We equip police and army bomb disposal teams and need a new tracked robot that carries our X-ray kit to a suspect object.
It will be driven from a safe distance, in streets, stations and houses.

1. Volume: 30 a year. Build cost: €60,000 at most, without the X-ray source and imager.
2. It passes an 800 mm doorway with the arm straight ahead. Running gear no longer than 1.4 m, for stair landings. Mass with X-ray kit: 400 kg at most, for our van's ramp.
3. It drives at 4.5 km/h on the flat and climbs 40 degree stairs.
4. The arm carries 30 kg at its tool mount, 1.3 m ahead of the tracks. It also handles 10 kg at 0.9 m out from either side without moving the vehicle. Both apply on ground sloping 10 degrees, and it must not pull itself over.
5. It holds our source (230 x 160 x 220 mm, 5.5 kg, an M8 thread in each side) facing our imager (200 x 340 x 475 mm, 6.5 kg, two M6 threads 168 mm apart on top), with room for a bag 450 mm thick between them. Source height adjusts by 200 mm without tools.
6. Control by radio, and by cable to 120 m. The X-ray console has its own cable, 40 m or more.
7. It carries a firing circuit for our tools. A stop button kills all motion and firing, but leaves the video on.
8. 24 V batteries, three hours of mixed work.
9. Rain, mud, grit and hosing down.
10. It can be hoisted, and dragged out with 2 kN.
11. Crews change batteries and tracks with hand tools.
12. The maker is a special-vehicle builder with machining, sheet metal, welding, printing and assembly, and suppliers for castings, forgings, mouldings, composites, extrusions, gears, hydraulics and electronics.

The designer's answer:

**What tips it, and what stops it**

The hard case is 30 kg far out in front with the X-ray kit still on. I allow 19 kg for the kit, with its centre about 0.6 m ahead of the head's pivot. The counterweight has to come from things that I need anyway.

That settles the batteries. Two sealed 12 V, 75 Ah lead-acid units store 1.8 kWh and weigh 48 kg. A lithium pack of that energy would weigh about 15 kg and cost more. The lead sits 715 mm behind the front wheels' contact, so the missing 33 kg would give up 24 kg m of righting moment. The payload alone takes 30 x 1.6 = 48 kg m. Lead wins on both cost and balance.

The front wheels should therefore stand far forward. For stairs I want the opposite: a sloping front run of belt that meets a step. A fixed track is always wrong for one of the two. I put each side's six road wheels on a beam that slides 200 mm along the hull's side. Forward, the front wheel stands at x = 475. Back, it stands at 275, and the belt rises from it to the idler at about atan(292/130) = 66 degrees. A 6 kN electric cylinder moves each beam. Half the vehicle's weight is 1.6 kN, so even a belt that scrubs at full grip leaves a wide margin. The rail is stainless and runs dry in acetal liners behind rubber wipers, because grease would hold grit.

**Driving in two gears**

The belt's cords run at 80 mm radius on the sprocket. On 45 degree stairs, 330 kg needs 330 x 9.81 x 0.707 / 2 x 0.08 = 92 N m a side. With a quarter added for losses that is about 115 N m. Giving 120 N m at the 167 rpm of road speed would take 2.1 kW a side. A two-speed gear lets a 750 W motor do both: 120 N m at 54 rpm, or 40 N m at 167 rpm, which is 1.4 m/s or 5 km/h.

The belt must not jump the sprocket at the peak pull of 135 / 0.08 = 1,690 N. A nitrogen spring behind the idler keeps an estimated 2,100 N in it over the beam's whole stroke. Polyethylene skids carry the belt's lugs between the wheels on stair edges.

The track is the only piece that gets a large mould of its own. It is pressed round a bought endless cord band, which fixes its length. The wheel discs are turned acetal: their 23 mm solid section would sink and void if moulded.

**An arm that folds over its own tracks**

An arm fixed to the hull would make the crew skid-turn beside the device, so I use a turret. One long boom from the shoulder would always stick out ahead. Instead, a lower link of 724 mm carries a telescopic boom with 700 mm of stroke. With the link level and the boom 4 degrees down, the tool mount reaches 2,088 mm from the turret's axis, or 1.52 m ahead of the tracks. With the link upright and the boom in, the bare mount comes back over the tracks.

At full reach the shoulder carries 640 N m from the payload, 480 from the kit and about 370 from the arm itself: 1,500 N m. A gearbox for that is heavy and dear, and hydraulics add a pump and hoses. Two bought 7 kN electric cylinders with brakes do it. Their lever is 220 mm with the link level, giving 3,080 N m, and 132 mm with it upright, giving 1,840.

Two 6 kN cylinders pitch the boom. Their worst place is the boom folded furthest down from the link, where the lever is 84 mm and they give 1,000 N m. A level, extended boom asks about 430 + 350 + 100 = 880 there.

On a 10 degree slope the turret needs 1,500 x sin 10 = 260 N m. A self-contained worm gear motor through 5:1 gives 300. A crossed roller bearing takes the overturning moment in one ring. Each doweled turret joint has one round pin for place and one diamond pin for angle, so small errors in hole spacing don't bind it.

The telescope is square tube standing on its corner. Load settles it into the V of its guides, and the section stops it turning. At full stroke the inner tube, 55 x 55 x 4, bears about 660 N m at the nose pads: 660,000 x 36 / 336,000 = 71 MPa. The outer tube's walls see more under the rear pads, an estimated 110 MPa that is still to be tested. The nose and rear pads are then 150 mm apart and carry 5 and 4.5 kN. On 45 degree faces at friction 0.1 that drags with 1.3 kN. The ball screw gives 2.7 kN. Steel shims, picked for the tubes as measured, leave the pads 0.5 mm of play.

With the pole level, the head needs 186 x 0.6 + 300 x 0.125 = 149 N m. Its worst place is tipped up by some 45 degrees, where the hanging kit's centre swings out to about 0.85 m: 186 x 0.85 + 300 x 0.09 = 185 N m. It has 200, from a worm gear motor and a 3:1 gear pair. The same pose takes the pitch cylinders to about 920 of their 1,000 N m. Both leave under a tenth on estimated masses, so kit and arm must be weighed and the two sums redone before release. Whichever falls short needs a stronger drive. The two rear cameras' bought pan and tilt units give 3 N m for a 0.9 kg camera 120 mm off its axis, which needs 1.1.

**Knowing the load while the brakes hold**

Motor current says nothing when the arm stands on its brakes. A 20 kN load pin therefore carries the feet of both lift cylinders, 14 kN at most. The control board is to compare it with the axes and a tilt sensor, and to keep the tool inside a reach chart. If the reading fails, the 30 kg row holds.

**Carrying the X-ray kit**

A 55 mm aluminium pole sits in the head's socket, held by one M10 bolt. Two drop tubes hang from it on lever clamps. The source and imager face each other with 544 mm clear. The source's rod has eleven holes 25 mm apart and a wing nut, so it moves 250 mm.

The price is head movement. Tilted down, the source swings back into the lift cylinders. A second chart limits the tilt for each boom pitch and stroke, because no single angle suits every pose.

A chart alone would leave the source to the firmware. So a 12.7 mm aluminium plate on the head's left cheek catches the fork 30 degrees down from the pose as drawn, the chart's tightest limit. A stalled drive's 260 N m and the load's 185 press on it with 445 / 0.078 = 5.7 kN, and its four M10 screws carry up to 8 kN each. Their grip, some 18 kN x 0.15 = 2.7 kN, doesn't hold that, and they have 0.5 mm of play in their holes. The plate can then turn until its land lies 0.5 x 140 / 30.5 = 2.3 mm lower, which lets the head down by another 1.7 degrees. That is about 30 mm at the source, 1 m below, and the chart leaves only 25. So the four screws must become shoulder screws in holes reamed through the plate and part of the way into the cheek, whose remaining depth takes their threads. The model doesn't have these yet. The stop is then to be proof-loaded on the robot, in the chart's tightest pose and with the source at its lowest, to show whether the source stays clear. With this stop on, the pole can be held level only while the boom rises by no more than 22 degrees.

**Plate, bar and a few bought boxes**

Thirty a year won't pay for casting patterns. The hull is laser-cut aluminium, folded and welded. Its sides and deck are 12.7 mm, so that edges take M6 threads and the lid screws end blind. In steel of the same thickness, tub and deck would add 71 kg and leave nothing of the 400 kg allowed. Most brackets are cut or milled from plate, round housings and pins are turned, and the gear cover, the arm board's cover and the cable combs are printed in nylon. The lifting bars are 20 mm 42CrMo4: 1,650 N at mid-span gives 209 MPa, which leaves mild steel almost nothing.

Four of the arm's motors have their drive board on the link. Only two power cores and three screened pairs then climb from the turret, instead of four motor cables. A slip ring passes the wires through the deck. Coiled cables follow the boom and head.

The stop button drops the main contactor and blocks the traction bridges. The firing unit is fed from behind that contactor, and radios and video from before it. Lids have O-rings, cables enter by glands, and hoses lead battery gas overboard.

**Building and mending**

The welded hull gets its beams first, then drives, tracks, electronics and batteries. The turret is built on the deck, and both go on as one. Link, boom, rack and X-ray carrier follow.

Batteries lift out through the rear hatch once its lifting bar is off. For a new track, the beam is driven fully back and a screw holds the idler there. Driving the beam to mid-stroke then slackens the belt, and the sprocket ring and outer wheel discs come off from outside.

**Check against the brief**

- Cost: not costed. Plate work, lead batteries, bought cylinders and a single large mould serve it. Whether it stays under €60,000 has to be worked out from suppliers' prices before release.
- Doorway: met, 699 mm over the wheels and about 720 with the X-ray leads.
- Running gear: met, 1.25 m at most.
- Mass: 330 kg estimated, to be weighed.
- Speed: met by gearing, 5 km/h.
- Stairs: pull is sufficient, 104 of 120 N m a side at 40 degrees, with little to spare at 45 degrees. Balance is to be tested with the arm low.
- 30 kg ahead: reach and force met with beams forward. With the kit on and the boom 4 degrees down, the link has to stand about 10 degrees up to keep the imager off the ground, and the source has to be set two holes higher than drawn. This still gives 1.48 m. With beams back, the chart stops it about 1.0 m ahead of the tracks, so the target is missed there. Once the ground in front is clear, the operator must run the beams forward to let 30 kg out any further, which takes up to 200 / 15 = 13 s. Whether that will do is still to be asked of the buyer.
- 10 kg aside: the chart allows 1,400 mm from the axis, 1.05 m past the track. With 30 kg it allows only 900 from the axis. Stability on the slope, ahead and aside, is to be pull-tested.
- X-ray kit: met, 544 mm clear and 250 mm of adjustment.
- Radio: two bought units with aerials are fitted; their range, indoors too, is to be tested.
- Cables: met, 150 m of fibre and 50 m of X-ray line.
- Stop and firing: tracks, arm and firing unit lose their power, to be tested. The cameras' pan and tilt share the video's live supply and can still move, so "all motion" is missed there. Their motors need a supply that the stop button cuts apart from the video's. Its 12 V source behind the contactor has to be worked out, and so has its way to the cameras, because all six cores of the radios' cables are taken. The model doesn't have it.
- Three hours: 600 W at nominal capacity, but lead emptied in three hours gives only about 80% of that. This allows a mean draw of some 480 W, to be tested.
- Rain and hosing: to be tested.
- Hoisting and 2 kN drag: provided by two bars and an M10 eye on a spreader bar, to be proof-loaded.
- Field service: batteries met, with hand tools: each is 168 x 272 mm over its nipples, and the hatch opens 204 x 290. A track also takes hand tools only. The beam has to move to slacken it, so its cylinder has a hand crank for when the drive is dead; to be tried.

The main weakness is that both charts depend on firmware still to be written. With the kit's stop off, only its chart keeps the source from the lift cylinders, and neither chart sees the ground or hanging cables. Those stay with the operator. The crew takes the stop off only for jobs that need the chart's deeper tilts, or once the kit is off. Before any crew uses the robot, both charts must be programmed and proven on it, and the kit's stop must pass its proof-load with the source clear. Release waits for that, for the weighing and costing named above, and for the pan and tilt motors' own supply.

design.py (build123d, millimetres) builds the pieces and their assembly, and ends with product, the parts list, where each made piece names the folder of its shop programs. Its other words: bodies: what moves as one, the first standing still; joins: how the copies of a body hold; joints: a tree, each at 0 in the pose drawn; stops: copies that meet at the end of a range; loops: pins that close a linkage; couples: gears, screws, belts and cables; springs: their two ends; cables: drawn only; order: each copy with the way it comes from, and how far; show: about six seconds of the product at work; yearly: how many are made in a year; spec: the ratings, loads, sizes and flows of such a product; drives: what moves each axis; tools: tool points with their payload; harnesses: wires and cables with their ends, holds and runs, cut to length. Part 1 of 5:

FILE: design.py
"""Tracked bomb disposal robot with turret, telescopic boom and X-ray carrier. X forward, Y left, Z up."""

from collections import defaultdict
from contextlib import contextmanager
from math import acos, asin, atan2, cos, degrees, dist, pi, radians, sin, sqrt, tan

from build123d import *


# Stock plate, and the pitches of the threads in use
T2, T3, T5, T6, T8, T13, T16, T19 = 1.9, 3.04, 4.76, 6.35, 7.94, 12.7, 15.88, 19.05
PITCH = {3: 0.5, 4: 0.7, 5: 0.8, 6: 1, 8: 1.25, 10: 1.5, 12: 1.75, 16: 1.5}
BEARINGS = {"7001": (12, 28, 8, 17.1), "6004": (20, 42, 12, 27)}
BEARING_NAMES = {"7001": ("angular contact ball bearing 7001-2RS, 12 x 28 x 8, 30 degrees", 23)}
TAPER_T, CONE_W, CUP_W = 17.25, 16, 14  # ISO 355 bearing 30206: width in all, of the inner and of the outer ring
KEYWAYS = {10: (3, 6.4), 16: (5, 10.3), 18: (6, 11.8), 30: (8, 18.3)}  # DIN 6885: width, and depth from the axis
CLIPS = {10: (8, 16, 1), 16: (12, 23, 1.3)}  # DIN 6799 for each shaft: groove, outside, thickness
PRESS, SLIP = 0.02, 0.02  # interference of bearing rings (N7 seats, half of it on k6 shafts), and play of keyed gears
DOWEL, DOWEL_TIGHT, DOWEL_FREE, DOWEL_LS, LEAD_IN = 6, 5.98, 6.02, (20, 30), 0.5  # ISO 2338 m6 pins and their reamed holes
DIAMOND_SHANK_D, DIAMOND_SHANK, DIAMOND_HEAD, DIAMOND_LAND, DIAMOND_WAIST = 8, 8, 9, 1, 4.4
DIAMOND_TIGHT, DIAMOND_SEAT, DIAMOND_SUNK = 7.98, 8.2, 0.1  # the shank lies shut in between its hole's floor and the piece that it locates
DIAMOND_D, RING_DIAMOND_D = 5.97, 5.9  # over the lands: they take up 0.13 and 0.28 each way in the distance of two holes
EDGE_BREAK = 0.3  # chamfer on the cut edges of plates that a hand meets
SIDES = (-1, 1)  # right, left


def grid(us, vs):
    return [(u, v) for u in us for v in vs]


def pair(half, middle=0):
    return middle - half, middle + half


def polar(radius, angle, centre=(0, 0)):
    return centre[0] + radius * cos(radians(angle)), centre[1] + radius * sin(radians(angle))


def ring(diameter, count, first=0, centre=(0, 0)):
    return [polar(diameter / 2, first + 360 * k / count, centre) for k in range(count)]


# Hull
HULL_Y, BELLY_Z, DECK_Z, TAIL_X, NOSE_X = 225, 130, 405, -660, 400
WALL_Y, RIM_Z, BELLY_BEND = HULL_Y - T13, DECK_Z - T13, 8
HULL_LINE = [(TAIL_X, RIM_Z), (TAIL_X, 310), (-535, BELLY_Z), (270, BELLY_Z), (NOSE_X, 320), (NOSE_X, RIM_Z)]
DECK_SCREWS = grid(range(-630, 381, 202), pair(HULL_Y - T13 / 2))
HATCH, HATCH_XS = (204, 290), (-317, 276)
PANEL, PANEL_X = (64, 240), -512
LAP, LID_SCREW, SEAL_LINE, CORD, GROOVE = 21, 13.5, 5, 3, (4, 2.3)  # O-rings squeezed 23%, grooves 77% full
HATCH_SCREWS = grid(pair(HATCH[0] / 2 + LID_SCREW), (-145, 0, 145)) + grid([0], pair(HATCH[1] / 2 + LID_SCREW))
PANEL_SCREWS = grid(pair(PANEL[0] / 2 + LID_SCREW), (-120, 0, 120))
STOP_Y, ISOLATOR_Y, BREATHER_Y, PANEL_GLAND_Y = 40, -35, 74, 100
SIDE_GLAND, CORNER_SCREWS = (-62, 243), [(-624, 362), (-642, 332)]
GAS_OUTLET, HOSE_D = (-310, 368), 6  # behind the track's top run
LUG_XS, LUG_Y, LUG_EYE = (-292, 250), 205, (40, 66)
NOSE_SOCKET_Y, NOSE_SOCKET_Z, NOSE_SOCKET_SCREWS = 75, 358, pair(44)
TOW_EYE_Z, TAIL_PLATE_Z, TAIL_PLATE_SCREWS = 370, 333, grid(pair(54), pair(10))
TAIL_SLOPE, NOSE_SLOPE = (degrees(atan2(b[1] - a[1], b[0] - a[0])) for a, b in (HULL_LINE[1:3], HULL_LINE[3:5]))
LASHING_DOWN, LASHING_SCREWS = 36, grid([0], pair(22))

# Inside the hull
FLOOR_RAIL_X, FLOOR_RAIL_Y, FLOOR_Z = (-450, 255), 55, BELLY_Z + T5 + 12
BATTERY, BATTERY_XS = (168, 260, 210), pair(84, -240)
BATTERY_X, BATTERY_TOP, BATTERY_POLE_X, BATTERY_POLE_Y = sum(BATTERY_XS) / 2, FLOOR_Z + T2 + BATTERY[2], 70, 100
BATTERY_PAD, BATTERY_VENT_Z, NIPPLE_L, FUSE_XS = (18, 5), 198, 6, (31, 125)
POSTS = grid([x - BATTERY_POLE_X for x in BATTERY_XS], pair(BATTERY_POLE_Y))  # minus and plus of the rear battery, then of the front one
POST_HEADINGS = (10, 0, 60, -105)
BATTERY_SCREWS, STRAP_YS, STRAP_HALF = pair(192), pair(22), BATTERY[0]
TRAY_X, TRAY_END, TRAY_Z, TRAY_SCREWS = -39.3, 268, FLOOR_Z + T6, grid((88, 247), pair(FLOOR_RAIL_Y))
TRAY_HALF = HATCH[1] / 2 - 3
BOARD, BOARD_T, STANDOFF = (120, 92), 1.6, 6
BOARD_HOLES, SOCKET_YS = grid(pair(32), pair(41)), (-36, -18, 0, 18, 36)
MINI_PEG, MICRO_PEG, BUS_IN_Y = BOARD[0] / 2 - 6.1, BOARD[0] / 2 - 4.6, 18  # Mini-Fit Jr. 5569 and Micro-Fit 43045 sockets
TRAY_BOARDS = [Pos(22, 0) * Rot(0, 0, 90), Pos(176, -52), Pos(176, 52)]
CONTROLLER_Z, CONTROLLER_SCREWS = 272, grid(pair(92), pair(50))
LOOM_XS, LOOM_Y = (-300, -150), 14
LOOM = {"radio": (205, 7), "encoder": (235, 7), "phases": (275, 14), "isolator": (320, 10.1)}  # height and size of each cable
CONTACTOR_AT, CONTACTOR_H, CONTACTOR_STUDS, CONTACTOR_SCREWS = (221, -122), 65, pair(20), grid(pair(40), [0])
SHELF_X, SHELF_Z, SHELF_SCREWS = 314, 280, grid([16], pair(75))
FUSE_BOX, FUSE_BOX_SCREWS, FUSE_BOX_STUDS = (70, 130, 30), grid([0], pair(72)), [(-18, -52), (18, -52), (0, 52)]
CONVERTER_Y, DIODE_Y, MODULE_SCREWS = 113, -110, grid(pair(33), [0])

# Running gear
TRACK_Y, TRACK_W, BELT, CLEAT, LUG, LUG_W, LUGS = 296, 80, 8, 20, 18, 48, 68
WHEEL_R, FLANGE_R, SPROCKET_R, SPROCKET_FLANGE_R, WHEEL_HALF = 47, 60, 76, 88, 49
WHEEL_Z, WHEEL_XS = WHEEL_R + BELT + CLEAT, range(-475, 476, 190)
TREAD_IN, TREAD_OUT, AXLE_HALF, CAP_T = LUG_W / 2 + 2, TRACK_W / 2 + 0.5, 46, 3
SPROCKET, IDLER = (-560, 295), (405, 367)
SPROCKET_TEETH, TOOTH_GAP, SPROCKET_BOLTS, SPROCKET_WEB = 12, ((64, 0, 8.3), (80, 0, 12.5)), ring(76, 6, 20), -14
DRIVE_BOLTS, DRIVE_FACE, DRIVE_KEYS, HUB_END = ring(98, 6), -53, (-80, 40), 60
SLEEVE_Z, HUB_START = 11, TRACK_Y - HULL_Y - WHEEL_HALF
DRIVE_SHOULDERS = DRIVE_FACE + TAPER_T, SLEEVE_Z - TAPER_T
TRACTION_D, TRACTION_L, TRACTION_OFFSET, SPUR_CASE_T = 90, 298, 106, 36
DRIVE_TURN, TRACTION_SPLAY = -40.5, 26  # the two motors lie so far to either side of that heading from the sprockets' axis
TRACTION_AT = polar(TRACTION_OFFSET, -TRACTION_SPLAY)
PLY_T, PLY_W, PLY_RIB = 3.2, 76, 2
SKID_XS, SKID_L, SKID_T, SKID_Z, SKID_SINK = range(-380, 381, 190), 120, 10, WHEEL_Z - WHEEL_R + LUG + 2, 1
SKID_SCREWS = grid(pair(35), [0])
BEAM_HALF, BEAM_TOP, BEAM_END_R, RAIL_HALF, RAIL_W = 20, 130, 25, 445, 52
RAIL_SCREWS = range(-380, 381, 190)
LEG_XS, LEG_TOP, LEG_BOLTS = (-414, 160), 192, grid(pair(18), (150, 178))
LEG_HALF, LEG_SIDE, LEG_LOW, LEG_STEP = 30, 38, BEAM_TOP - 6.5, 150
LINER_HALF, LINER_ZS, WIPER_T, WIPER_SCREWS = 33, (BEAM_TOP - 2.5, BEAM_TOP + 11.5), 2, grid(pair(22), [145.7])
SHAPE_Z, SHAPE_ROD_X, SHAPE_STROKE = 174, 448, 200
EYE_W, EYE_D, EYE_SOCKET = 30, 16, 20
ROD_LUG_SCREWS, ROD_LUG_DOWEL, ROD_LUG_FOOT, ROD_LUG_HALF = grid((-38, -13), pair(8)), [(-25.5, 0)], 11, (EYE_W + EYE_SOCKET) / 2
TENSION_ANGLE, TENSION_RANGE = 47, (-8, 36)
GUIDE_X, GUIDE_HALF, GUIDE_BOLTS, GUIDE_STUD = -99, 29, grid(pair(18), pair(20)), (-18, -40)
IDLER_HEAD_X, IDLER_LINK_SCREWS = -48, grid((-41, -29), pair(17))
CAN_L, CAN_SCREWS, CAN_SCREW_Z, PLUNGER_L, SPRING_SEAT = 80, pair(22), 30, 112, 24
CAN_FLOOR = 13
SPRING_X = GUIDE_X - GUIDE_HALF - CAN_L + CAN_FLOOR
SPRING_D, SPRING_CYLINDER, SPRING_FITTED = 25, 97, IDLER_HEAD_X - SPRING_SEAT - SPRING_X
STRIP_BOLTS, BRACE_BOLTS = [(148, 264), (246, 362)], [(172, 210), (198, 248)]
GUSSET_BOLTS, PLATE_BOLTS = [(-505, 178), (-465, 160)], [(314, 346), (281, 270)]

# Turret, from the middle of its seat on the deck
TURRET_X, DRUM_D, DRUM_WALL, DRUM_GAP = -20, 340, 8, 4
SLEW_MODULE, SLEW_TEETH, SLEW_PINION_TEETH, SLEW_ANGLE = 2.5, 90, 18, -70
SLEW_FACE, PINION_Z, PINION_FACE, RING_Z, RING_H = 30, 9, 24, 39, 28
SLEW_PINION = polar(SLEW_MODULE * (SLEW_TEETH + SLEW_PINION_TEETH) / 2, SLEW_ANGLE)
INNER_BOLTS, OUTER_BOLTS = ring(139, 12, 15), ring(217, 12, 15)  # bolted crossed roller bearing 115 x 240 x 28
GEAR_DOWELS, RING_DOWELS, MOTOR_PILOT = ring(190, 2), ring(217, 2, 60), 25
PLATE_Z = RING_Z + RING_H + T3
TURRET_TOP = PLATE_Z + T16
DRUM_SCREWS = [p for p in ring(DRUM_D - DRUM_WALL, 16) if dist(p, SLEW_PINION) > 45]
SLEW_MOTOR_SCREWS = grid(pair(45), (9, 37))
CHEEK_Y, CHEEK_R, CHEEK_SCREWS = 59.2, 75, (-110, -90, -56, -22, -2)
CHEEK_DOWELS = (-73, -39)
CHEEK_OUT = CHEEK_Y + T13
SHOULDER_AT, LIFT_FOOT, LIFT_Y = (-45, 323), (125, 150), 26
FOOT_X, FOOT_T, FOOT_SCREWS, FOOT_DOWELS = (-40, 35), 25, grid((-30, 26.5), pair(45)), grid((-30, 26.5), [0])
TOP_DOWELS = [*(grid(CHEEK_DOWELS, [y]) for y in pair(CHEEK_Y + T13 / 2)), [(LIFT_FOOT[0] + u, v) for u, v in FOOT_DOWELS]]  # in pairs
BACK_X, BACK_SCREWS = -113, (155, 215)
LOAD_PIN_HEAD, LOAD_PIN_SCREW = (28, 30), [(0, -24)]
SLIP_RING_SCREWS, SLIP_HEAD_SCREWS, SLIP_HEAD = ring(72, 4, 45), grid([-136], pair(50)), (-150, 8, 42, 45)
SLIP_LEAD_X, SLIP_LEAD_ZS = 32, (-15, -27)
ROTOR_HOLE, SLIP_FOOT_LAP, SLIP_FOOT_T = 34, 10, 4
FIRING_BOX_AT, FIRING_BOX_SCREWS, FIRING_REEL_AT = (-48, 222), grid(pair(50), pair(45)), (-22, 369)
FIRING_SOCKETS, FIRING_SPINDLE_L, CONTACT_D, CONTACT_L = grid([38], (-22, 0, 22)), 107, 22, 34

# Lower link, along X from the shoulder
LINK_ANGLE, LINK_HALF, LINK_IN = 33, 60, 51
LINK_OUT = LINK_IN + T6
BOOM_PIVOT, LIFT_PIN, TRUNNION, LINK_KNEE = (705, 165), (635, -5), (663, -55), 614
PITCH_Y, PIVOT_D, TRUNNION_D = 105, 25, 36
LINK_NOSE, LINK_GLAND, COUPLER_AT, COUPLER_SCREWS = 700, (0, 22), (365, 54), grid(pair(15), [-17])
NODE_X, NODE_HALF, NODE_SIDE, NODE_H, NODE_ROOM = 170, 115, 60, 28, (107, 46.7)
NODE_SCREWS, NODE_LID, NODE_SLOPE, NODE_VENT_X, NODE_SOCKET_X = grid(range(-108, 109, 72), pair(LINK_IN + T6 / 2)), 4, 2.5, -88, 80
NODE_CORD, NODE_GROOVE, NODE_SEAL_LINE, TRUNK_D = 2, (2.7, 1.55), 2.8, 12  # O-ring squeezed 22%
CABLE_D, CABLE_Z, COMB_X, COMB_SCREWS = 7, 12.5, 470, pair(27)

# Electric cylinders: gear case from and to, motor's end, tube's end, rod's length
SHAPE_ACTUATOR, LIFT_ACTUATOR, PITCH_ACTUATOR = (50, 166, 258, 540, 480), (26, 82, 200, 470, 430), (30, 95, 218, 415, 370)
ACTUATOR_MOTOR, STROKES = 78, {"Lift": (-140, 200), "Pitch": (-115, 85)}

# Boom, along X from its pivot
BOOM_ANGLE, BOOM_SWING, BOOM_Z, TAIL_PIN = -4, 33, 92, (-426, -18)
OUTER, OUTER_WALL, OUTER_X = 70, 4, (-528, 385)
INNER, INNER_WALL, INNER_X, TUBE_R, STROKE = 55, 4, (-465, 420), 6, 700
OUTER_BORE, INNER_BORE = OUTER - 2 * OUTER_WALL, INNER - 2 * INNER_WALL
OUTER_SEAT, INNER_SEAT, OUTER_SEAT_LS, INNER_SEAT_LS = OUTER_BORE + 0.6, INNER_BORE + 0.6, (22, 34), (32, 52)  # sized ends
PAD_L, PAD_T, NOSE_PAD_W, REAR_PAD_W, SHIM_T, PAD_PLAY = 25, 1, 42, 52, 0.46, 0.5
NOSE_FLATS, REAR_FLATS = INNER + PAD_PLAY + 2 * (PAD_T + SHIM_T), OUTER_BORE - PAD_PLAY - 2 * (PAD_T + SHIM_T)
CASE_SCREW_X, NOSE_SCREW_XS, GUIDE_SCREW_X, HEAD_SCREW_X = 11, (-23, -10), 22, -14  # from the tubes' ends
SADDLE_XS, SADDLE_HALF, SADDLE_Z, SADDLE_BOLTS = (-360, -110, 85), 25, 22, grid(pair(13), [33])
CAP_SCREWS, CAP_EAR, CAP_TOP, BRACKET_SCREWS = grid(pair(13), pair(53)), 20, 60, grid(pair(13), [-8])
CASE_T, CASE_R, COVER_L, MOTOR_RING_L = 14, 60, 61, 38
BOOM_MODULE, BOOM_TEETH, BOOM_FACE, IDLER_FACE, BOOM_GEAR_X = 1.5, (64, 32, 32), 10, 14, -569
BOOM_IDLER_Y = -BOOM_MODULE * (BOOM_TEETH[0] + BOOM_TEETH[1]) / 2
BOOM_MOTOR_Y = BOOM_IDLER_Y - BOOM_MODULE * (BOOM_TEETH[1] + BOOM_TEETH[2]) / 2
BOOM_MOTOR_SCREWS = ring(80, 4, 45)
COVER_SCREWS = grid((-85, -35), pair(52))
SCREW_X, SCREW_L, NUT_X, NUT_SCREWS = -520, 785, -490, ring(38, 4)  # ball screw 16 x 5
REEL_AT, REEL_R, REEL_Y, REEL_W = (48, 16), 143, 156, 120
REEL_SOCKETS = [polar(58, angle) for angle in (-55, -85)]
BOOM_CAMERA_AT, BOOM_CAMERA_TILT, BRACKET_Y = (68, 204), 24, 40

# Head and X-ray carrier, along X from the head's pivot
HEAD_X, POLE_ANGLE = 600, 3.5
HEAD_TILT = POLE_ANGLE - BOOM_ANGLE
KIT_RANGE, BARE_RANGE = pair(80, -HEAD_TILT), (-100 - HEAD_TILT, 80 - HEAD_TILT)  # the head's tilt with the X-ray kit and without it, both with the kit stop off
KIT_STOP, KIT_STOP_SCREWS = -30, grid(pair(23, -74), pair(20))  # the lowest tilt with the stop on: the tightest of KIT_LIMITS
HEAD_MODULE, HEAD_TEETH, HEAD_PINION_TEETH, HEAD_PINION_ANGLE, HEAD_FACE = 2, 57, 19, 138, 30
HEAD_PINION = polar(HEAD_MODULE * (HEAD_TEETH + HEAD_PINION_TEETH) / 2, HEAD_PINION_ANGLE)
HEAD_IN, HEAD_OUT, HEAD_BOLTS = 16, 31, grid((-147, -118), pair(18))
HEAD_MOTOR_SCREWS, HEAD_DOWELS = [(-95, 38), (-95, 78), (-64, 80), (-44, 35)], grid([-132.5], pair(24))
SOCKET_X, SOCKET_END, SOCKET_HALF, WHEEL_BOLTS = 44, 125, AXLE_HALF - T13, grid([0], pair(18))
FORK_BOLTS, POLE_BOLT_X, SOCKET_TOP, LEAD_CLIP_X = grid([58], pair(20)), 98, 34, 116
FORK = (0, 0, 30), (104, -38, 10), (104, 38, 10)
POLE_D, POLE_WALL, POLE_X, DROP_XS, STRAP_XS = 55, 3, (75, 1130), (178, 924), (355, 470, 770)
CLAMP_HALF, CLAMP_EAR, CLAMP_Z, CLAMP_LEVER, CLAMP_SCREWS = 35, 14, -52, (0, -43), grid(pair(20), [43])
DROP_D, DROP_WALL, DROP_LS, ROD_D = 32, 6, (550, 385), 19.8
SLIT_W, SLIT_LS = 3.2, (100, 75)
STUB_L, STUB_COLLAR, STUB_HOLES, DROP_PIN, ROD_L, ROD_HOLES = 70, 5, (28, 52), 25, 300, range(25, 276, 25)
SOURCE, YOKE_H, IMAGER, HANDLE_H, HANDLE_SCREWS = (230, 160, 220), 155, (200, 340, 475), 48, pair(84)
LEAD_D, LEAD_YS, LEAD_Z, LEAD_CLIP_SCREWS = 6, pair(5), 9, grid([0], pair(22))
YOKE_T, YOKE_BEND, IMAGER_SOCKET = 5, 10, (30, -105)

# Cameras, rack and aerials
PEDESTAL_X, PEDESTAL_Y, PEDESTAL_H = -540, 238, 86
PEDESTAL_POSTS, PEDESTAL_STEP = pair(55), 22
PEDESTAL_FOOT = 14
PEDESTAL_SLOPE, CLIP_Z = ((-54, PEDESTAL_FOOT), (-40, PEDESTAL_H)), 6.5
PEDESTAL_BOLTS, PEDESTAL_SCREWS, RADIO_BOLTS = (grid(PEDESTAL_POSTS, vs) for vs in ((-85, -66), (30, 70), pair(11)))
RADIO, PAN_SCREWS = (150, 86, 110), grid(pair(66), pair(30))
RADIO_SOCKETS = grid(pair(20), (32, 78))
TILT_AT, CAMERA_SEAT, CAMERA_TILT = (14, 66), 88, 17
CAMERA, CAMERA_SCREWS = (190, 84, 62), pair(30)
RACK_X, RACK_HALF, RACK_TUBE, RACK_WALL, RACK_ARM_Y, RACK_Z = -778, 290, 30, 3, 110, DECK_Z + T5
TUBE_PLUG_HEAD, TUBE_PLUG_DEPTH = 4, 13
RACK_SCREWS = grid([-632], (-105, -35, 35, 105))
POST_X, POST_Y, POST_PIVOT, POST_TOP, POST_LEANS, POST_FOOT_SCREWS = -757, 255, 42, 250, (-12.5, 7), (4, 24)
POST_CROWN = POST_PIVOT + 37
TETHER_X, TETHER_H, TETHER_HALF, TETHER_R = -685, 124, 134, 118
TETHER_SCREWS, STAND_SCREWS = pair(11), grid(pair(16), [22])
RACK_STAND_HOLES = [(TETHER_X + u, side * (TETHER_HALF + v)) for u, v in STAND_SCREWS for side in SIDES]
OUTRIGGER_AT, OUTRIGGER_ANGLE, OUTRIGGER_BOLTS, OUTRIGGER_FOOT_SCREWS = (-815, 424), 141, (0, 26), (-754, -736)
OUTRIGGER_BAR, OUTRIGGER_ARM, OUTRIGGER_SPRING, OUTRIGGER_ROD = 16, 190, 128, 225
OUTRIGGER_PEG_AT = 162
FAIRLEAD_SOCKET = (0, -32, -22)

# The reach limiter's load chart: the greatest distance of the tool point from the turret's axis for each load beside the X-ray kit.
# Within it the robot bears 10 degrees of tilt. The load pin under the lift cylinders weighs the arm at all times, moving or braked.
# The control board reads it, every axis and its own tilt sensor, draws the limits in on a slope, and stops the slew, shape and arm moves
# that would pass them, picking a load up among them. Without a valid reading from the pin, the 30 kg row holds
REACH_LIMITS = [dict(zip(("up_to_kg", "ahead", "ahead_with_beams_back", "aside", "behind"), row)) for row in (
    (0, 2090, 2090, 1850, 1550), (10, 2090, 2090, 1400, 1200), (20, 2090, 1800, 1100, 1000), (30, 2090, 1500, 900, 850))]

# The head's soft limit with the X-ray kit on: its lowest tilt, in a row for each boom pitch and a column for each stroke of the telescope,
# all counted from the pose as drawn. It keeps the source 25 clear of the lift cylinders, link, boom and inner tube at every length of its drop.
# The control board interpolates, and stops the head, pitch and telescope moves that would pass it. It holds from power-on: the head has its
# bare range only once the operator has chosen another tool and the load pin's reading agrees
KIT_LIMITS = {"boom pitch": (-BOOM_SWING, 0, BOOM_SWING), "telescope": (0, STROKE / 2, STROKE),
              "lowest": ((-30, -45, -80),
                         (-55, -70, -85),
                         (-65, -75, KIT_RANGE[0]))}

# Frames of the links as they stand
TENSIONER = Pos(IDLER[0], 0, IDLER[1]) * Rot(0, -TENSION_ANGLE, 0)
TURRET = Pos(TURRET_X, 0, DECK_Z)
LINK = TURRET * Pos(SHOULDER_AT[0], 0, SHOULDER_AT[1]) * Rot(0, -LINK_ANGLE, 0)
BOOM = LINK * Pos(BOOM_PIVOT[0], 0, BOOM_PIVOT[1]) * Rot(0, LINK_ANGLE - BOOM_ANGLE, 0)
TUBE = BOOM * Pos(0, 0, BOOM_Z)
HEAD = TUBE * Pos(HEAD_X, 0, 0)
POLE = HEAD * Rot(0, BOOM_ANGLE - POLE_ANGLE, 0)
CONTROLLER = Pos(TRAY_X + T6, 0, CONTROLLER_Z)
SHELF = Pos(SHELF_X, 0, SHELF_Z)
BATTERY_TRAY, MAIN_FUSE, CONTACTOR = Pos(BATTERY_X, 0, FLOOR_Z), Pos(*POSTS[1], BATTERY_TOP), Pos(*CONTACTOR_AT, TRAY_Z)
LASHING = Pos(TAIL_X, 0, HULL_LINE[1][1]) * Rot(0, -TAIL_SLOPE, 0) * Pos(LASHING_DOWN, 0, 0)
NODE = LINK * Pos(NODE_X, 0, LINK_HALF)
NODE_TOP = Pos(0, 0, NODE_H + 11) * Rot(0, -NODE_SLOPE, 0)
BOOM_CAMERA = BOOM * Pos(BOOM_CAMERA_AT[0], BRACKET_Y + CAMERA[1] / 2, BOOM_CAMERA_AT[1]) * Rot(0, BOOM_CAMERA_TILT, 0)
YOKE = POLE * Pos(DROP_XS[0], 0, CLAMP_Z - DROP_LS[0] + DROP_PIN - ROD_HOLES[7])
IMAGER_TOP = POLE * Pos(DROP_XS[1], 0, CLAMP_Z - DROP_LS[1] + DROP_PIN - STUB_HOLES[1] - STUB_COLLAR - HANDLE_H)

AL, AL_SHEET, STEEL, SHAFT_STEEL = "aluminium 6061-T6", "aluminium 5052-H32", "mild steel S235", "alloy steel 42CrMo4"
STRONG_STEEL, STAINLESS, BRONZE, ACETAL = "structural steel S355", "stainless steel 304", "phosphor bronze", "acetal (POM)"
BLACK, OLIVE, GREY, PALE = "#16181c paint", "#20281e paint", "#474d57 paint", "#a9aaa4 paint"
ANODISED, BLACKENED, BRIGHT, POLYMER = "#191b20 anodised", "blackened steel", "stainless steel", "#23262b plastic"
ZINC_FLAKE = "zinc flake steel"


# ---------------------------------------------------------------- Sketches and features
# A feature runs along "X", "Y" or "Z" from a to b; its sketch is in (y, z), (x, z) or (x, y).

CUT = Mode.SUBTRACT
AXES = {"X": Vector(1, 0, 0), "Y": Vector(0, 1, 0), "Z": Vector(0, 0, 1)}
FORWARD, LEFT, UP = AXES.values()
CENTRE = [(0, 0)]


def across(axis, at):
    return {"X": Plane.YZ.offset(at), "Y": Plane.XZ.offset(-at), "Z": Plane.XY.offset(at)}[axis]


def spot(axis, at, point):
    return across(axis, at).from_local_coords(tuple(point))


def closed(corners):
    """A face inside corners that are single points or three points of an arc."""
    with BuildSketch() as sketch:
        with BuildLine():
            for corner, following in zip(corners, corners[1:] + corners[:1]):
                if len(corner) == 3:
                    ThreePointArc(*corner)
                if dist(corner[-1], following[0]) > 1e-6:
                    Line(corner[-1], following[0])
        make_face()
    return sketch.sketch


def heading(a, b):
    return degrees(atan2(b[1] - a[1], b[0] - a[0]))


def swing(a, b, c):
    """The angle by which the way from a over b to c turns left."""
    return (heading(b, c) - heading(a, b) + 180) % 360 - 180


def outline(*points):
    """A polygon; a third number rounds that corner."""
    corners = []
    for a, b, c in zip(points[-1:] + points[:-1], points, points[1:] + points[:1]):
        if len(b) == 2 or not b[2]:
            corners.append([b[:2]])
            continue
        turn, way = swing(a, b, c), heading(a, b)
        side = 90 if turn > 0 else -90
        centre = polar(b[2], way + side, polar(-b[2] * tan(radians(abs(turn) / 2)), way, b))
        corners.append([polar(b[2], way - side + turn * k / 2, centre) for k in range(3)])
    return closed(corners)


def wrap(*circles):
    """A band drawn anticlockwise round circles (u, v, radius); a negative radius is a hollow."""
    normals = [heading(a, b) - 90 + degrees(asin((a[2] - b[2]) / dist(a[:2], b[:2]))) for a, b in zip(circles, circles[1:] + circles[:1])]
    corners = []
    for circle, first, last in zip(circles, normals[-1:] + normals[:-1], normals):
        turn = (last - first) % 360 - (360 if circle[2] < 0 else 0)
        corners.append([polar(circle[2], first + turn * k / 2, circle) for k in range(3 if circle[2] else 1)])
    return closed(corners)


def folded(line, thickness, radius):
    """The section of a bent sheet that lies on the left of a line."""
    near, far = [line[0]], [polar(thickness, heading(*line[:2]) + 90, line[0])]
    for a, b, c in zip(line, line[1:], line[2:]):
        turn = swing(a, b, c)
        near.append((*b, radius + thickness * (turn > 0)))
        far.append((*polar(thickness / cos(radians(turn / 2)), heading(a, b) + 90 + turn / 2, b), radius + thickness * (turn < 0)))
    return outline(*near, line[-1], polar(thickness, heading(*line[-2:]) + 90, line[-1]), *far[::-1])


def oblong(us, vs, radius=0):
    return outline((us[0], vs[0], radius), (us[1], vs[0], radius), (us[1], vs[1], radius), (us[0], vs[1], radius))


def both_halves(*points):
    """A polygon that is symmetric about its second axis."""
    return outline(*points, *[(-p[0], *p[1:]) for p in points[::-1] if p[0]])


def diamond(side, radius):
    """A square standing on its corner."""
    return outline(*[(*p, radius) for p in ring(side * sqrt(2), 4)])


def hexagon(flats):
    return outline(*ring(flats / cos(pi / 6), 6))


def toothed(module, teeth):
    """Involute teeth of 20 degrees with a backlash of 0.06 module; one tooth points along the first axis."""
    pitch = module * teeth / 2
    base, root, tip = pitch * cos(radians(20)), pitch - 1.25 * module, pitch + module
    involute = lambda r: tan(acos(base / r)) - acos(base / r)
    half = lambda r: degrees((pi / 2 - 0.06) / teeth + involute(pitch) - involute(r))
    low = max(base, root)
    radii, corners = (low, (low + tip) / 2 - 0.2 * module, tip), []
    for k in range(teeth):
        rise, fall = ([polar(r, 360 * k / teeth + side * half(r)) for r in radii] for side in SIDES)
        feet = [[[polar(root, 360 * k / teeth + side * half(low))]] if root < base else [] for side in SIDES]
        corners += [*feet[0], rise, fall[::-1], *feet[1]]
    edges = [Edge.make_three_point_arc(*c) for c in corners if len(c) == 3]
    edges += [Edge.make_line(a[-1], b[0]) for a, b in zip(corners, corners[1:] + corners[:1])]
    return Face(Wire(edges))


def slab(sketch, axis, a, b, mode=Mode.ADD):
    extrude(across(axis, min(a, b)) * sketch, abs(b - a), dir=AXES[axis], mode=mode)


def block(xs, ys, zs, radius=0, mode=Mode.ADD):
    slab(oblong(xs, ys, radius), "Z", *zs, mode)


def rod(diameter, axis, a, b, points=CENTRE, mode=Mode.ADD):
    with BuildSketch() as sketch:
        with Locations(*points):
            Circle(diameter / 2)
    slab(sketch.sketch, axis, a, b, mode)


def holes(diameter, axis, a, b, points=CENTRE):
    rod(diameter, axis, a, b, points, CUT)


def cones(wide, narrow, axis, at, inward, points=CENTRE):
    with Locations(*[Plane(spot(axis, at, p), z_dir=AXES[axis] * inward) for p in points]):
        Cone(wide / 2, narrow / 2, (wide - narrow) / 2, align=(Align.CENTER, Align.CENTER, Align.MIN), mode=CUT)


def countersunk(size, axis, a, b, points, sink=0):
    """Clearance holes for ISO 10642 screws whose heads lie at a, or sunk below it."""
    holes({5: 5.5, 6: 6.6, 8: 9, 10: 11}[size], axis, a, b, points)
    cones(2.24 * size + 2 * sink, size, axis, a, b - a, points)


def bearing_seat(diameter, axis, a, b, points=CENTRE):
    """An N7 seat from its mouth at a, which has a lead-in."""
    holes(diameter - PRESS, axis, a, b, points)
    cones(diameter - PRESS + 2 * LEAD_IN, diameter - 2, axis, a, b - a, points)


def dowel_holes(diameter, a, b, points):
    """Blind reamed holes along Z from their mouths at a, which end in the drill's point."""
    holes(diameter, "Z", a, b, points)
    with Locations(*[Plane(spot("Z", b, p), z_dir=UP * (b - a)) for p in points]):
        Cone(diameter / 2, 0, 0.3 * diameter, align=(Align.CENTER, Align.CENTER, Align.MIN), mode=CUT)


def pin_seats(a, b, points):
    """From a face at a: the hole for a dowel, as far as b, and that for a diamond pin's shank."""
    dowel_holes(DOWEL_TIGHT, a, b, points[:1])
    dowel_holes(DIAMOND_TIGHT, a, a + DIAMOND_SEAT * (1 if b > a else -1), points[1:])


def moved(points, u, v=0):
    return [(p[0] + u, p[1] + v) for p in points]


def spun(*points, mode=Mode.ADD):
    """A revolve about Z of the polygon (radius, z)."""
    revolve((Plane.XZ * outline(*points)).faces(), Axis.Z, mode=mode)


def stepped(start, *steps, edge=0.5, mode=Mode.ADD):
    """Steps (diameter, up to z) about Z with a chamfer at both ends."""
    points, z = [], start
    for diameter, end in steps:
        points, z = points + [(diameter / 2, z), (diameter / 2, end)], end
    (r0, z0), (r1, z1), inward = points[0], points[-1], edge if mode == Mode.ADD else -edge
    spun((0, z0), (r0 - inward, z0), (r0, z0 + edge), *points[1:-1], (r1, z1 - edge), (r1 - inward, z1), (0, z1), mode=mode)


def bored(start, *steps):
    """A stepped bore right through, with a lead-in at both mouths."""
    stepped(start, *steps, mode=CUT)


def bent_rod(diameter, radius, *points):
    with BuildLine() as path:
        FilletPolyline(*points, radius=radius)
    with BuildSketch(Plane(points[0], z_dir=Vector(points[1]) - Vector(points[0]))) as section:
        Circle(diameter / 2)
    sweep(section.sketch, path.wire())


def seen(frame, point, axis="Y"):
    """Where a sketch point of a frame lies in the same sketch of the frame's parent."""
    at = (frame * Pos(spot(axis, 0, point))).position
    return (at.X, at.Z) if axis == "Y" else (at.X, at.Y)


PIECES = {}


def made(name, material, finish):
    def listed(function):
        PIECES[name] = {"folder": function.__name__.removeprefix("make_"), "material": material, "finish": finish}
        return function
    return listed


def bought(name, sold_as, material, finish, grams, threads=(), **more):
    def listed(function):
        PIECES[name] = {"bought": sold_as, "material": material, "finish": finish, "grams": grams, "threads": list(threads), **more}
        return function
    return listed


def tapped(size, axis, a, b, points=CENTRE, male=False, pitch=None):
    return [{"male": male, "d": size, "pitch": pitch or PITCH[size], "from": spot(axis, a, p), "to": spot(axis, b, p)} for p in points]


# ---------------------------------------------------------------- Hull

GUIDE_HOLES = [seen(TENSIONER * Pos(GUIDE_X, 0, 0), p) for p in GUIDE_BOLTS]


@made("Hull side", AL, OLIVE)
def make_hull_side():
    with BuildPart() as side:
        slab(outline(HULL_LINE[0], *[(*p, BELLY_BEND + T5) for p in HULL_LINE[1:-1]], HULL_LINE[-1]), "Y", *pair(T13 / 2))
        holes(80.4, "Y", -T13, T13, [SPROCKET])
        holes(9, "Y", -T13, T13, [seen(Pos(*SPROCKET) * Rot(0, 0, DRIVE_TURN), p, "Z") for p in DRIVE_BOLTS])
        holes(9, "Y", -T13, T13, [(x + u, z) for x in LEG_XS for u, z in LEG_BOLTS] + GUIDE_HOLES)
        holes(8, "Y", -T13, T13, STRIP_BOLTS + BRACE_BOLTS + PLATE_BOLTS + GUSSET_BOLTS + CORNER_SCREWS)
        holes(16, "Y", -T13, T13, [SIDE_GLAND, GAS_OUTLET])
        holes(6, "Z", RIM_Z, RIM_Z - 17, [(x, 0) for x, y in DECK_SCREWS if y > 0])
    return side.part


@made("Belly", AL_SHEET, OLIVE)
def make_belly():
    with BuildPart() as belly:
        slab(folded(HULL_LINE, T5, BELLY_BEND), "Y", -WALL_Y, WALL_Y)
        for y in pair(NOSE_SOCKET_Y):
            holes(18, "X", NOSE_X - T5, NOSE_X, [(y, NOSE_SOCKET_Z)])
            holes(4, "X", NOSE_X - T5, NOSE_X, [(y + u, NOSE_SOCKET_Z) for u in NOSE_SOCKET_SCREWS])
        holes(11, "X", TAIL_X, TAIL_X + T5, [(0, TOW_EYE_Z)])
        holes(3, "X", TAIL_X, TAIL_X + T5, moved(TAIL_PLATE_SCREWS, 0, TAIL_PLATE_Z))
        with Locations(*[LASHING * Pos(*p) for p in LASHING_SCREWS]):
            Cylinder(2.5, 3 * T5, mode=CUT)
    return belly.part


@made("Tail plate", AL_SHEET, "#8d9290 paint")
def make_tail_plate():
    with BuildPart() as plate:
        slab(oblong(pair(60), pair(16), 3), "X", -T2, 0)
        holes(3.4, "X", -T2, 0, TAIL_PLATE_SCREWS)
    return plate.part


@bought("Lashing ring", "pear-shaped lashing ring on a screw-on plate", "steel", BLACK, 90)
def make_lashing_ring():
    path = (Pos(0, 0, -8) * wrap((8, 0, 8), (44, 0, 18))).wire()
    with BuildPart() as lashing:
        with BuildSketch(Plane(path @ 0, z_dir=path % 0)):
            Circle(3)
        sweep(path=path)
        block(pair(9), pair(30), (-4, 0), 4)
        block(pair(7), pair(10), (-14, 0), 2)
        holes(5.5, "Z", -4, 0, LASHING_SCREWS)
    return lashing.part


@made("Floor rail", AL, OLIVE)
def make_floor_rail():
    with BuildPart() as rail:
        block(FLOOR_RAIL_X, pair(15), (-12, 0))
        holes(6, "Z", -12, 0, [(BATTERY_X + u, 0) for u in BATTERY_SCREWS] + [(x, 0) for x, y in TRAY_SCREWS if y > 0])
    return rail.part


@made("Deck", AL, OLIVE)
def make_deck():  # every bolt and socket that passes through deck or hull is set in sealant
    with BuildPart() as deck:
        block((TAIL_X, NOSE_X), pair(HULL_Y + 5), (-T13, 0), 6)
        for x, size, screws in [(x, HATCH, HATCH_SCREWS) for x in HATCH_XS] + [(PANEL_X, PANEL, PANEL_SCREWS)]:
            block(pair(size[0] / 2, x), pair(size[1] / 2), (-T13, 0), 10, CUT)
            holes(6, "Z", -10.3, 0, [(x + u, v) for u, v in screws])
        countersunk(6, "Z", 0, -T13, DECK_SCREWS)
        for diameter, points in ((57, CENTRE), (9, INNER_BOLTS), (5, SLIP_RING_SCREWS)):
            holes(diameter, "Z", -T13, 0, [(TURRET_X + u, v) for u, v in points])
        holes(8, "Z", -T13, 0, [(PEDESTAL_X + u, side * (PEDESTAL_Y + v)) for u, v in PEDESTAL_BOLTS for side in SIDES])
        holes(8, "Z", -T13, 0, RACK_SCREWS)
        pin_seats(0, -9, moved(GEAR_DOWELS, TURRET_X))
    return deck.part


def seal_line(opening, offset=0):
    out = SEAL_LINE + offset
    return oblong(pair(opening[0] / 2 + out), pair(opening[1] / 2 + out), 10 + out)


def lid(opening, screws):
    """It is screwed down metal to metal, with its O-ring inside the screws."""
    block(pair(opening[0] / 2 + LAP), pair(opening[1] / 2 + LAP), (0, T5), 12)
    slab(seal_line(opening, GROOVE[0] / 2), "Z", 0, GROOVE[1], CUT)
    slab(seal_line(opening, -GROOVE[0] / 2), "Z", 0, GROOVE[1])
    holes(6.6, "Z", 0, T5, screws)


def o_ring(line, cord=CORD, height=GROOVE[1] - CORD / 2):
    path = (Pos(0, 0, height) * line).wire()
    with BuildPart() as seal:
        with BuildSketch(Plane(path @ 0, z_dir=path % 0)):
            Circle(cord / 2)
        sweep(path=path)
    return seal.part


@made("Hatch cover", AL, OLIVE)
def make_hatch_cover():
    with BuildPart() as cover:
        lid(HATCH, HATCH_SCREWS)
    return cover.part


@bought("Hatch seal", "O-ring 315 x 3, EPDM 70", "rubber EPDM", "black rubber", 8)
def make_hatch_seal():
    return o_ring(seal_line(HATCH))


@made("Switch panel", AL, OLIVE)
def make_switch_panel():
    with BuildPart() as panel:
        lid(PANEL, PANEL_SCREWS)
        holes(22.3, "Z", 0, T5, grid([0], (STOP_Y, ISOLATOR_Y)))  # IEC 60947-5-1 panel holes
        holes(16, "Z", 0, T5, grid([0], (*pair(PANEL_GLAND_Y), BREATHER_Y)))
    return panel.part


@bought("Panel seal", "O-ring 195 x 3, EPDM 70", "rubber EPDM", "black rubber", 5)
def make_panel_seal():
    return o_ring(seal_line(PANEL))


@bought("Breather", "membrane vent plug M16 x 1.5, IP67", "brass", BLACK, 14, tapped(16, "Z", 0, -6, male=True))
def make_breather():  # evens out the hull's pressure
    with BuildPart() as vent:
        stepped(-6, (16, 7))
        slab(hexagon(19), "Z", 0, 5)
    return vent.part


@bought("Gas outlet", "bulkhead vent M16 x 1.5 with flame arrester, water-tight membrane and a nipple for 6 x 4 hose", "brass", BLACK, 25, tapped(16, "Z", 0, -12, male=True))
def make_gas_outlet():
    with BuildPart() as outlet:
        stepped(-T13 - NIPPLE_L, (HOSE_D, -12), (16, 7))
        slab(hexagon(19), "Z", 0, 5)
    return outlet.part


@made("Tow bar", AL, OLIVE)
def make_tow_bar():  # spreads the tow eye's pull over the tail
    with BuildPart() as bar:
        block((0, 12), pair(150), pair(15))
        holes(10, "X", 0, 12)
    return bar.part


@made("Lifting lug", AL, OLIVE)
def make_lifting_lug():
    with BuildPart() as lug:
        slab(wrap((-26, 0, 0), (22, 0, 0), (*LUG_EYE, 15)), "Y", *pair(T13 / 2))
        holes(9, "Y", -T13, T13, [LUG_EYE])
    return lug.part


@made("Lifting bar", SHAFT_STEEL, BLACK)
def make_lifting_bar():
    half = LUG_Y - T13 / 2
    with BuildPart() as bar:
        rod(20, "Z", -half, half)
        for side in SIDES:
            holes(8, "Z", side * half, side * (half - 18))
    return bar.part


@made("Battery tray", STEEL, BLACK)
def make_battery_tray():
    half = BATTERY[1] / 2 + T2 + 0.2
    with BuildPart() as tray:
        slab(folded([(-half, 30), (-half, 0), (half, 0), (half, 30)], T2, 2), "X", *pair(202))
        holes(6.6, "Z", 0, T2, grid(BATTERY_SCREWS, pair(FLOOR_RAIL_Y)))
        for x, y in grid(pair(STRAP_HALF + 2.5), STRAP_YS):
            block(pair(2.5, x), pair(15, y), (0, T2), 2, CUT)
    return tray.part


@bought("Battery strap", "webbing strap 25 mm with cam buckle, 2.5 kN", "fabric", "black fabric", 90)
def make_battery_strap():  # its buckle lies under the rear hatch
    with BuildPart() as strap:
        slab(oblong(pair(STRAP_HALF + 1.5), (-1.5, T2 + BATTERY[2] + 1.5), 1.5), "Y", *pair(12.5))
        block((-150, -110), pair(16), (T2 + BATTERY[2], T2 + BATTERY[2] + 14), 3)
        slab(oblong(pair(STRAP_HALF), (0, T2 + BATTERY[2])), "Y", *pair(12.5), CUT)
    return strap.part

@made("Electronics tray", AL_SHEET, "aluminium")
def make_electronics_tray():  # with the fuse shelf out it slides forward and tilts up through the front hatch, with all that it carries
    with BuildPart() as tray:
        slab(folded([(TRAY_X, 335), (TRAY_X, FLOOR_Z), (TRAY_END, FLOOR_Z)], T6, 10), "Y", *pair(125))
        block((160, TRAY_END), pair(TRAY_HALF), (FLOOR_Z, TRAY_Z), 6)
        holes(6.6, "Z", FLOOR_Z, TRAY_Z, TRAY_SCREWS)
        holes(3, "Z", FLOOR_Z, TRAY_Z, [seen(board, p, "Z") for board in TRAY_BOARDS for p in BOARD_HOLES])
        holes(5, "Z", FLOOR_Z, TRAY_Z, moved(CONTACTOR_SCREWS, *CONTACTOR_AT))
        holes(5, "X", TRAY_X, TRAY_X + T6, [(u, CONTROLLER_Z + v) for u, v in CONTROLLER_SCREWS])
    return tray.part


@made("Shelf ledge", AL_SHEET, OLIVE)
def make_shelf_ledge():
    wall, under = polar(T5, NOSE_SLOPE + 90, HULL_LINE[3]), SHELF_Z - 2 * T5
    knee = polar((under - wall[1]) / sin(radians(NOSE_SLOPE)), NOSE_SLOPE, wall)
    with BuildPart() as ledge:
        slab(folded([(SHELF_X + 7, under), knee, polar(40, NOSE_SLOPE, knee)], T5, BELLY_BEND), "Y", *pair(90))
        holes(5, "Z", under, under + T5, moved(SHELF_SCREWS, SHELF_X))
    return ledge.part


@made("Fuse shelf", AL_SHEET, "aluminium")
def make_fuse_shelf():  # it lifts out through the front hatch
    with BuildPart() as shelf:
        block((-42, 39), pair(TRAY_HALF), (-T5, 0), 4)
        holes(5.5, "Z", -T5, 0, SHELF_SCREWS)
        for screws, y in ((FUSE_BOX_SCREWS, 0), (MODULE_SCREWS, CONVERTER_Y), (MODULE_SCREWS, DIODE_Y)):
            holes(4, "Z", -T5, 0, moved(screws, 0, y))
    return shelf.part


@made("Loom comb", "PA12", "black plastic")
def make_loom_comb():
    with BuildPart() as comb:
        slab(oblong((-6, 0), (192, 335)), "X", *pair(20))
        for z, size in LOOM.values():
            slab(oblong((-LOOM_Y, 0), pair(3, z)), "X", *pair(6))
            rod(size + 4, "X", *pair(6), [(-LOOM_Y, z)])
            holes(size, "X", *pair(6), [(-LOOM_Y, z)])
            slab(outline((-LOOM_Y, z), *[polar(20, angle, (-LOOM_Y, z)) for angle in (135, 225)]), "X", *pair(6), CUT)
    return comb.part


def bare_board(pegs):
    with BuildPart() as board:
        block(pair(BOARD[0] / 2), pair(BOARD[1] / 2), (0, BOARD_T))
        holes(3.2, "Z", 0, BOARD_T, BOARD_HOLES)
        holes(3, "Z", 0, BOARD_T, pegs)
    return board.part


@made("Control board", "FR4", "green")
def make_control_board():
    ys = [y for y in SOCKET_YS if y]
    return bare_board([*grid([-MICRO_PEG], ys), *grid([MICRO_PEG], ys[1:]), (MINI_PEG, ys[0])])


@made("Drive board", "FR4", "green")
def make_drive_board():
    return bare_board([(-MICRO_PEG, BUS_IN_Y), (MICRO_PEG, 0), *[(MINI_PEG, v) for y in SOCKET_YS if y for v in pair(4.2, y)]])


@bought("Battery", "sealed lead-acid AGM battery 12 V 75 Ah with central degassing: a vent nipple at each end, one of them plugged", "PP", "dark grey plastic", 24000,
        tapped(6, "Z", BATTERY[2] + BATTERY_PAD[1], BATTERY[2] + 16, grid([BATTERY_POLE_X], pair(BATTERY_POLE_Y)), male=True))
def make_battery():  # all six valves blow into one channel in the lid, which a hose leads overboard
    posts = grid([BATTERY_POLE_X], pair(BATTERY_POLE_Y))
    with BuildPart() as battery:
        block(pair(BATTERY[0] / 2), pair(BATTERY[1] / 2), (0, BATTERY[2]), 8)
        chamfer(battery.edges().filter_by(Plane.XY), 3)
        rod(BATTERY_PAD[0], "Z", BATTERY[2], BATTERY[2] + BATTERY_PAD[1], posts)
        rod(6, "Z", BATTERY[2], BATTERY[2] + 16, posts)
        rod(HOSE_D, "Y", *pair(BATTERY[1] / 2 + NIPPLE_L), [(BATTERY_POLE_X, BATTERY_VENT_Z)])
    return battery.part


@bought("Terminal boot", "clip-on insulating boot for an M6 battery post and a 35 mm2 lug", "rubber EPDM", "black rubber", 7)
def make_terminal_boot():
    with BuildPart() as boot:
        spun((0, 0), (12, 0), (12, 21, 3), (0, 21))
        slab(both_halves((9, 0), (9, 20, 4)), "X", 0, FUSE_XS[0] - 0.5)
        holes(BATTERY_PAD[0] - 0.4, "Z", 0, 18)
        slab(both_halves((7, 0), (7, 18, 2)), "X", 0, FUSE_XS[0], CUT)
    return boot.part


@bought("Traction controller", "two-channel brushless motor controller 24 V, 2 x 120 A peak, CAN, brake outputs, safe torque off input that also closes the brakes", "aluminium", "aluminium", 1400)
def make_traction_controller():
    with BuildPart() as unit:
        block((0, 5), pair(100), pair(58))
        block((5, 42), pair(84), pair(58))
        holes(5.5, "X", 0, 5, CONTROLLER_SCREWS)
        rod(16, "X", 42, 48, grid(pair(65), [30]))
        rod(6, "X", 48, 60, grid(pair(65), [30]))
    return unit.part


@bought("Contactor", "sealed main contactor 200 A, coil 24 V", "PA6", "black plastic", 450)
def make_contactor():  # under the front hatch
    with BuildPart() as unit:
        block(pair(47), pair(20), (0, 5), 6)
        block(pair(32), pair(20), (5, CONTACTOR_H - 5), 6)
        rod(16, "Z", CONTACTOR_H - 5, CONTACTOR_H, grid(CONTACTOR_STUDS, [0]))
        rod(6, "Z", CONTACTOR_H, CONTACTOR_H + 12, grid(CONTACTOR_STUDS, [0]))
        holes(5.5, "Z", 0, 5, CONTACTOR_SCREWS)
    return unit.part


@bought("Main fuse", "post-mounted battery fuse holder 32 V, terminals under a clip-on lid, with a 200 A main fuse that breaks 6 kA and a 25 A fuse for the charger", "PA6", "red plastic", 120)
def make_main_fuse():  # its tongue is bolted on the pack's plus post, under the rear hatch
    with BuildPart() as holder:
        block(FUSE_XS, pair(16), (0, 26), 4)
        block((-6, FUSE_XS[0]), pair(6), (BATTERY_PAD[1], BATTERY_PAD[1] + 2))
        holes(6.4, "Z", 0, 10)
    return holder.part


@bought("Fuse box", "split-bus blade fuse box 32 V, 100 A a bus, with negative bus and clip-on lid; fuses 5 x 25 A, 10 A, 3 A", "PA6", "black plastic", 350)
def make_fuse_box():
    x, y, height = FUSE_BOX[0] / 2, FUSE_BOX[1] / 2, FUSE_BOX[2]
    with BuildPart() as box:
        block(pair(10), pair(y + 14), (0, 5), 5)
        block(pair(x), pair(y), (0, height - 5), 4)
        block(pair(x - 2), pair(38), (0, height + 10), 4)
        rod(16, "Z", 0, height, FUSE_BOX_STUDS)
        rod(6, "Z", height, height + 12, FUSE_BOX_STUDS)
        holes(4.5, "Z", 0, 5, FUSE_BOX_SCREWS)
    return box.part


def potted_module(half, height):
    with BuildPart() as module:
        block(pair(39), pair(half), (0, 5), 4)
        block(pair(27), pair(half), (0, height), 3)
        holes(4.5, "Z", 0, 5, MODULE_SCREWS)
    return module.part


@bought("Converter", "potted DC converter, 18 to 36 V in, 12 V 10 A out, current limited", "aluminium", "aluminium", 220)
def make_converter():
    return potted_module(29, 30)


@bought("Bypass diode", "potted Schottky diode 45 V 60 A with leads", "aluminium", "black plastic", 70)
def make_bypass_diode():
    return potted_module(13, 16)


@bought("Stop button", "emergency stop button 22 mm, 40 mm head, twist release, 2 NC", "PA6", "red plastic", 56, tapped(22, "Z", -13, -0.5, male=True, pitch=1.5))
def make_stop_button():
    with BuildPart() as button:
        spun((0, -47), (9.5, -47), (9.5, -13), (11, -13), (11, 0), (14.75, 0), (14.75, 11), (9, 11), (9, 20), (20, 20), (20, 39, 8), (0, 39))
    return button.part


@bought("Isolator", "battery isolator switch 250 A, 22 mm panel hole", "PA6", "black plastic", 160, tapped(22, "Z", 0.5, 14, male=True, pitch=1.5))
def make_isolator():
    with BuildPart() as switch:
        stepped(-26, (52, 0), (22, 14), (12, 22))
        block(pair(9), pair(3), (22, 40), 2)
        rod(6, "Z", -38, -26, grid([0], pair(16)))
    return switch.part


@bought("Panel nut", "panel nut M22 x 1.5", "PA6", "grey plastic", 4, tapped(22, "Z", 0, 6, pitch=1.5))
def make_panel_nut():
    with BuildPart() as nut:
        rod(29, "Z", 0, 6)
        holes(22, "Z", 0, 6)
    return nut.part


def capped_socket():
    with BuildPart() as socket:
        slab(oblong(pair(62), pair(24), 5), "X", 0, 5)
        slab(oblong(pair(36), pair(20), 5), "X", 5, 30)
        bent_rod(7, 9, (2, -56, 0), (42, -56, -14), (42, 56, -14), (2, 56, 0))
        rod(17, "X", -10, 0)
        holes(4.5, "X", 0, 5, grid(NOSE_SOCKET_SCREWS, [0]))
    return socket.part


@bought("Nose socket", "heavy-duty panel socket, 6 poles, with cap and locking stirrup", "aluminium", "#8d9290 paint", 260)
def make_nose_socket():
    return capped_socket()


@bought("Charge socket", "heavy-duty panel socket, 2 finger-safe poles 40 A, with cap and locking stirrup", "aluminium", "#8d9290 paint", 260)
def make_charge_socket():
    return capped_socket()


@bought("Tow eye", "eye bolt DIN 580 M10", "steel", BLACK, 110, tapped(10, "Z", 0, -17, male=True))
def make_tow_eye():
    with BuildPart() as eye:
        stepped(-17, (10, 0), (25, 8))
        with Locations(Pos(0, 0, 24) * Rot(90, 0, 0)):
            Torus(17.5, 5)
    return eye.part


# ---------------------------------------------------------------- Track drives and running gear

def belt_line(offset):
    """The track's path, so far outside the wheels' treads."""
    wheels = [(WHEEL_XS[0], WHEEL_Z), (WHEEL_XS[-1], WHEEL_Z), IDLER]
    return wrap((*SPROCKET, SPROCKET_R + offset), *[(*p, WHEEL_R + offset) for p in wheels])


def belt_stations(count, first):
    """Even steps along the belt's cords, each with its Y outward."""
    path, stations = belt_line(BELT / 2).wire(), []
    middle = path.bounding_box().center()
    for k in range(count):
        at, way = path.position_at((k + first) / count), path.tangent_at((k + first) / count)
        way *= 1 if UP.cross(way).dot(at - middle) > 0 else -1
        stations.append(Pos(at) * Rot(0, 0, degrees(atan2(way.Y, way.X))))
    return stations


def cord_ply():
    return belt_line((BELT + PLY_T) / 2) - belt_line((BELT - PLY_T) / 2)


@bought("Track cord", "endless cured rubber band 76 x 3.2 x 2831 with 30 galvanised steel cords 1.2 mm sealed in it, breaking load 50 kN", "rubber NR", "black rubber", 1130)
def make_track_cord():  # the tension member, with 1 mm of rubber over its cords and 2.5 beside them; it stretches 0.13% at the greatest pull
    with BuildPart() as ply:
        slab(cord_ply(), "Z", *pair(PLY_W / 2))
    return ply.part


@made("Track", "rubber NR", "#2b2a29 rubber")
def make_track():
    cleat = both_halves((13, 1), (9, BELT / 2 + CLEAT, 6))
    lug = both_halves((11, -2), (6, -BELT / 2 - LUG, 5))
    rib = oblong(pair(PLY_RIB / 2), (-BELT, 0.6 - PLY_T / 2))
    with BuildPart() as track:
        slab(belt_line(BELT), "Z", *pair(TRACK_W / 2))
        slab(belt_line(0), "Z", *pair(TRACK_W / 2), CUT)
        slab(Sketch([at * cleat.face() for at in belt_stations(LUGS // 2, 0.25)]), "Z", *pair(TRACK_W / 2))
        slab(Sketch([at * lug.face() for at in belt_stations(LUGS, 0)]), "Z", *pair(LUG_W / 2))
        slab(cord_ply(), "Z", *pair(PLY_W / 2), CUT)
        # Grooves from the mould's ribs, which carry the band on the pitch line across its whole width and touch only its rubber
        slab(Sketch([at * rib.face() for at in belt_stations(LUGS, 0.5)]), "Z", *pair(TRACK_W / 2), CUT)
    return track.part


@made("Drive housing", AL, ANODISED)
def make_drive_housing():
    with BuildPart() as housing:
        stepped(DRIVE_FACE, (116, -T13), (80, 19))
        bored(DRIVE_FACE, (62 - PRESS, DRIVE_SHOULDERS[0]), (55, DRIVE_SHOULDERS[1]), (62 - PRESS, 19))  # two bearings 30206, seal 40 x 62 x 7
        holes(9, "Z", DRIVE_FACE, -T13, DRIVE_BOLTS)
    return housing.part


@made("Drive shaft", SHAFT_STEEL, BLACKENED)
def make_drive_shaft():
    with BuildPart() as shaft:
        stepped(-100, (23.98, DRIVE_FACE - 6), (37, DRIVE_FACE), (30 + PRESS / 2, HUB_END - 0.5))
        holes(10, "Z", HUB_END, HUB_END - 27)
        for z, radius in zip(DRIVE_KEYS, (12, 15)):  # keys DIN 6885 A 8 x 7 x 32
            slab(wrap(*[(0, at, 4 - PRESS / 2) for at in pair(12, z)]), "X", radius - 4, radius, CUT)
    return shaft.part


def turned_ring(bore, outside, a, b):
    with BuildPart() as collar:
        stepped(a, (outside, b))
        bored(a, (bore, b))
    return collar.part


@made("Drive spacer", "steel C45", BLACKENED)
def make_drive_spacer():  # takes the hub screw's force from one inner ring to the other; faced to leave 0.05 of end play at most
    return turned_ring(30.1, 38, DRIVE_FACE + CONE_W, SLEEVE_Z - CONE_W)


TAPER_BEARING = "taper roller bearing 30206, 30 x 62 x 17.25"


@bought("Bearing 30206 outer", TAPER_BEARING, "bearing steel", "ground steel", 76)
def make_bearing_cup():  # back to back and packed with grease; the outboard one takes 14 kN of its static 44
    with BuildPart() as cup:
        spun((24.7, 0), (31, 0, 1), (31, CUP_W), (28.2, CUP_W))
    return cup.part
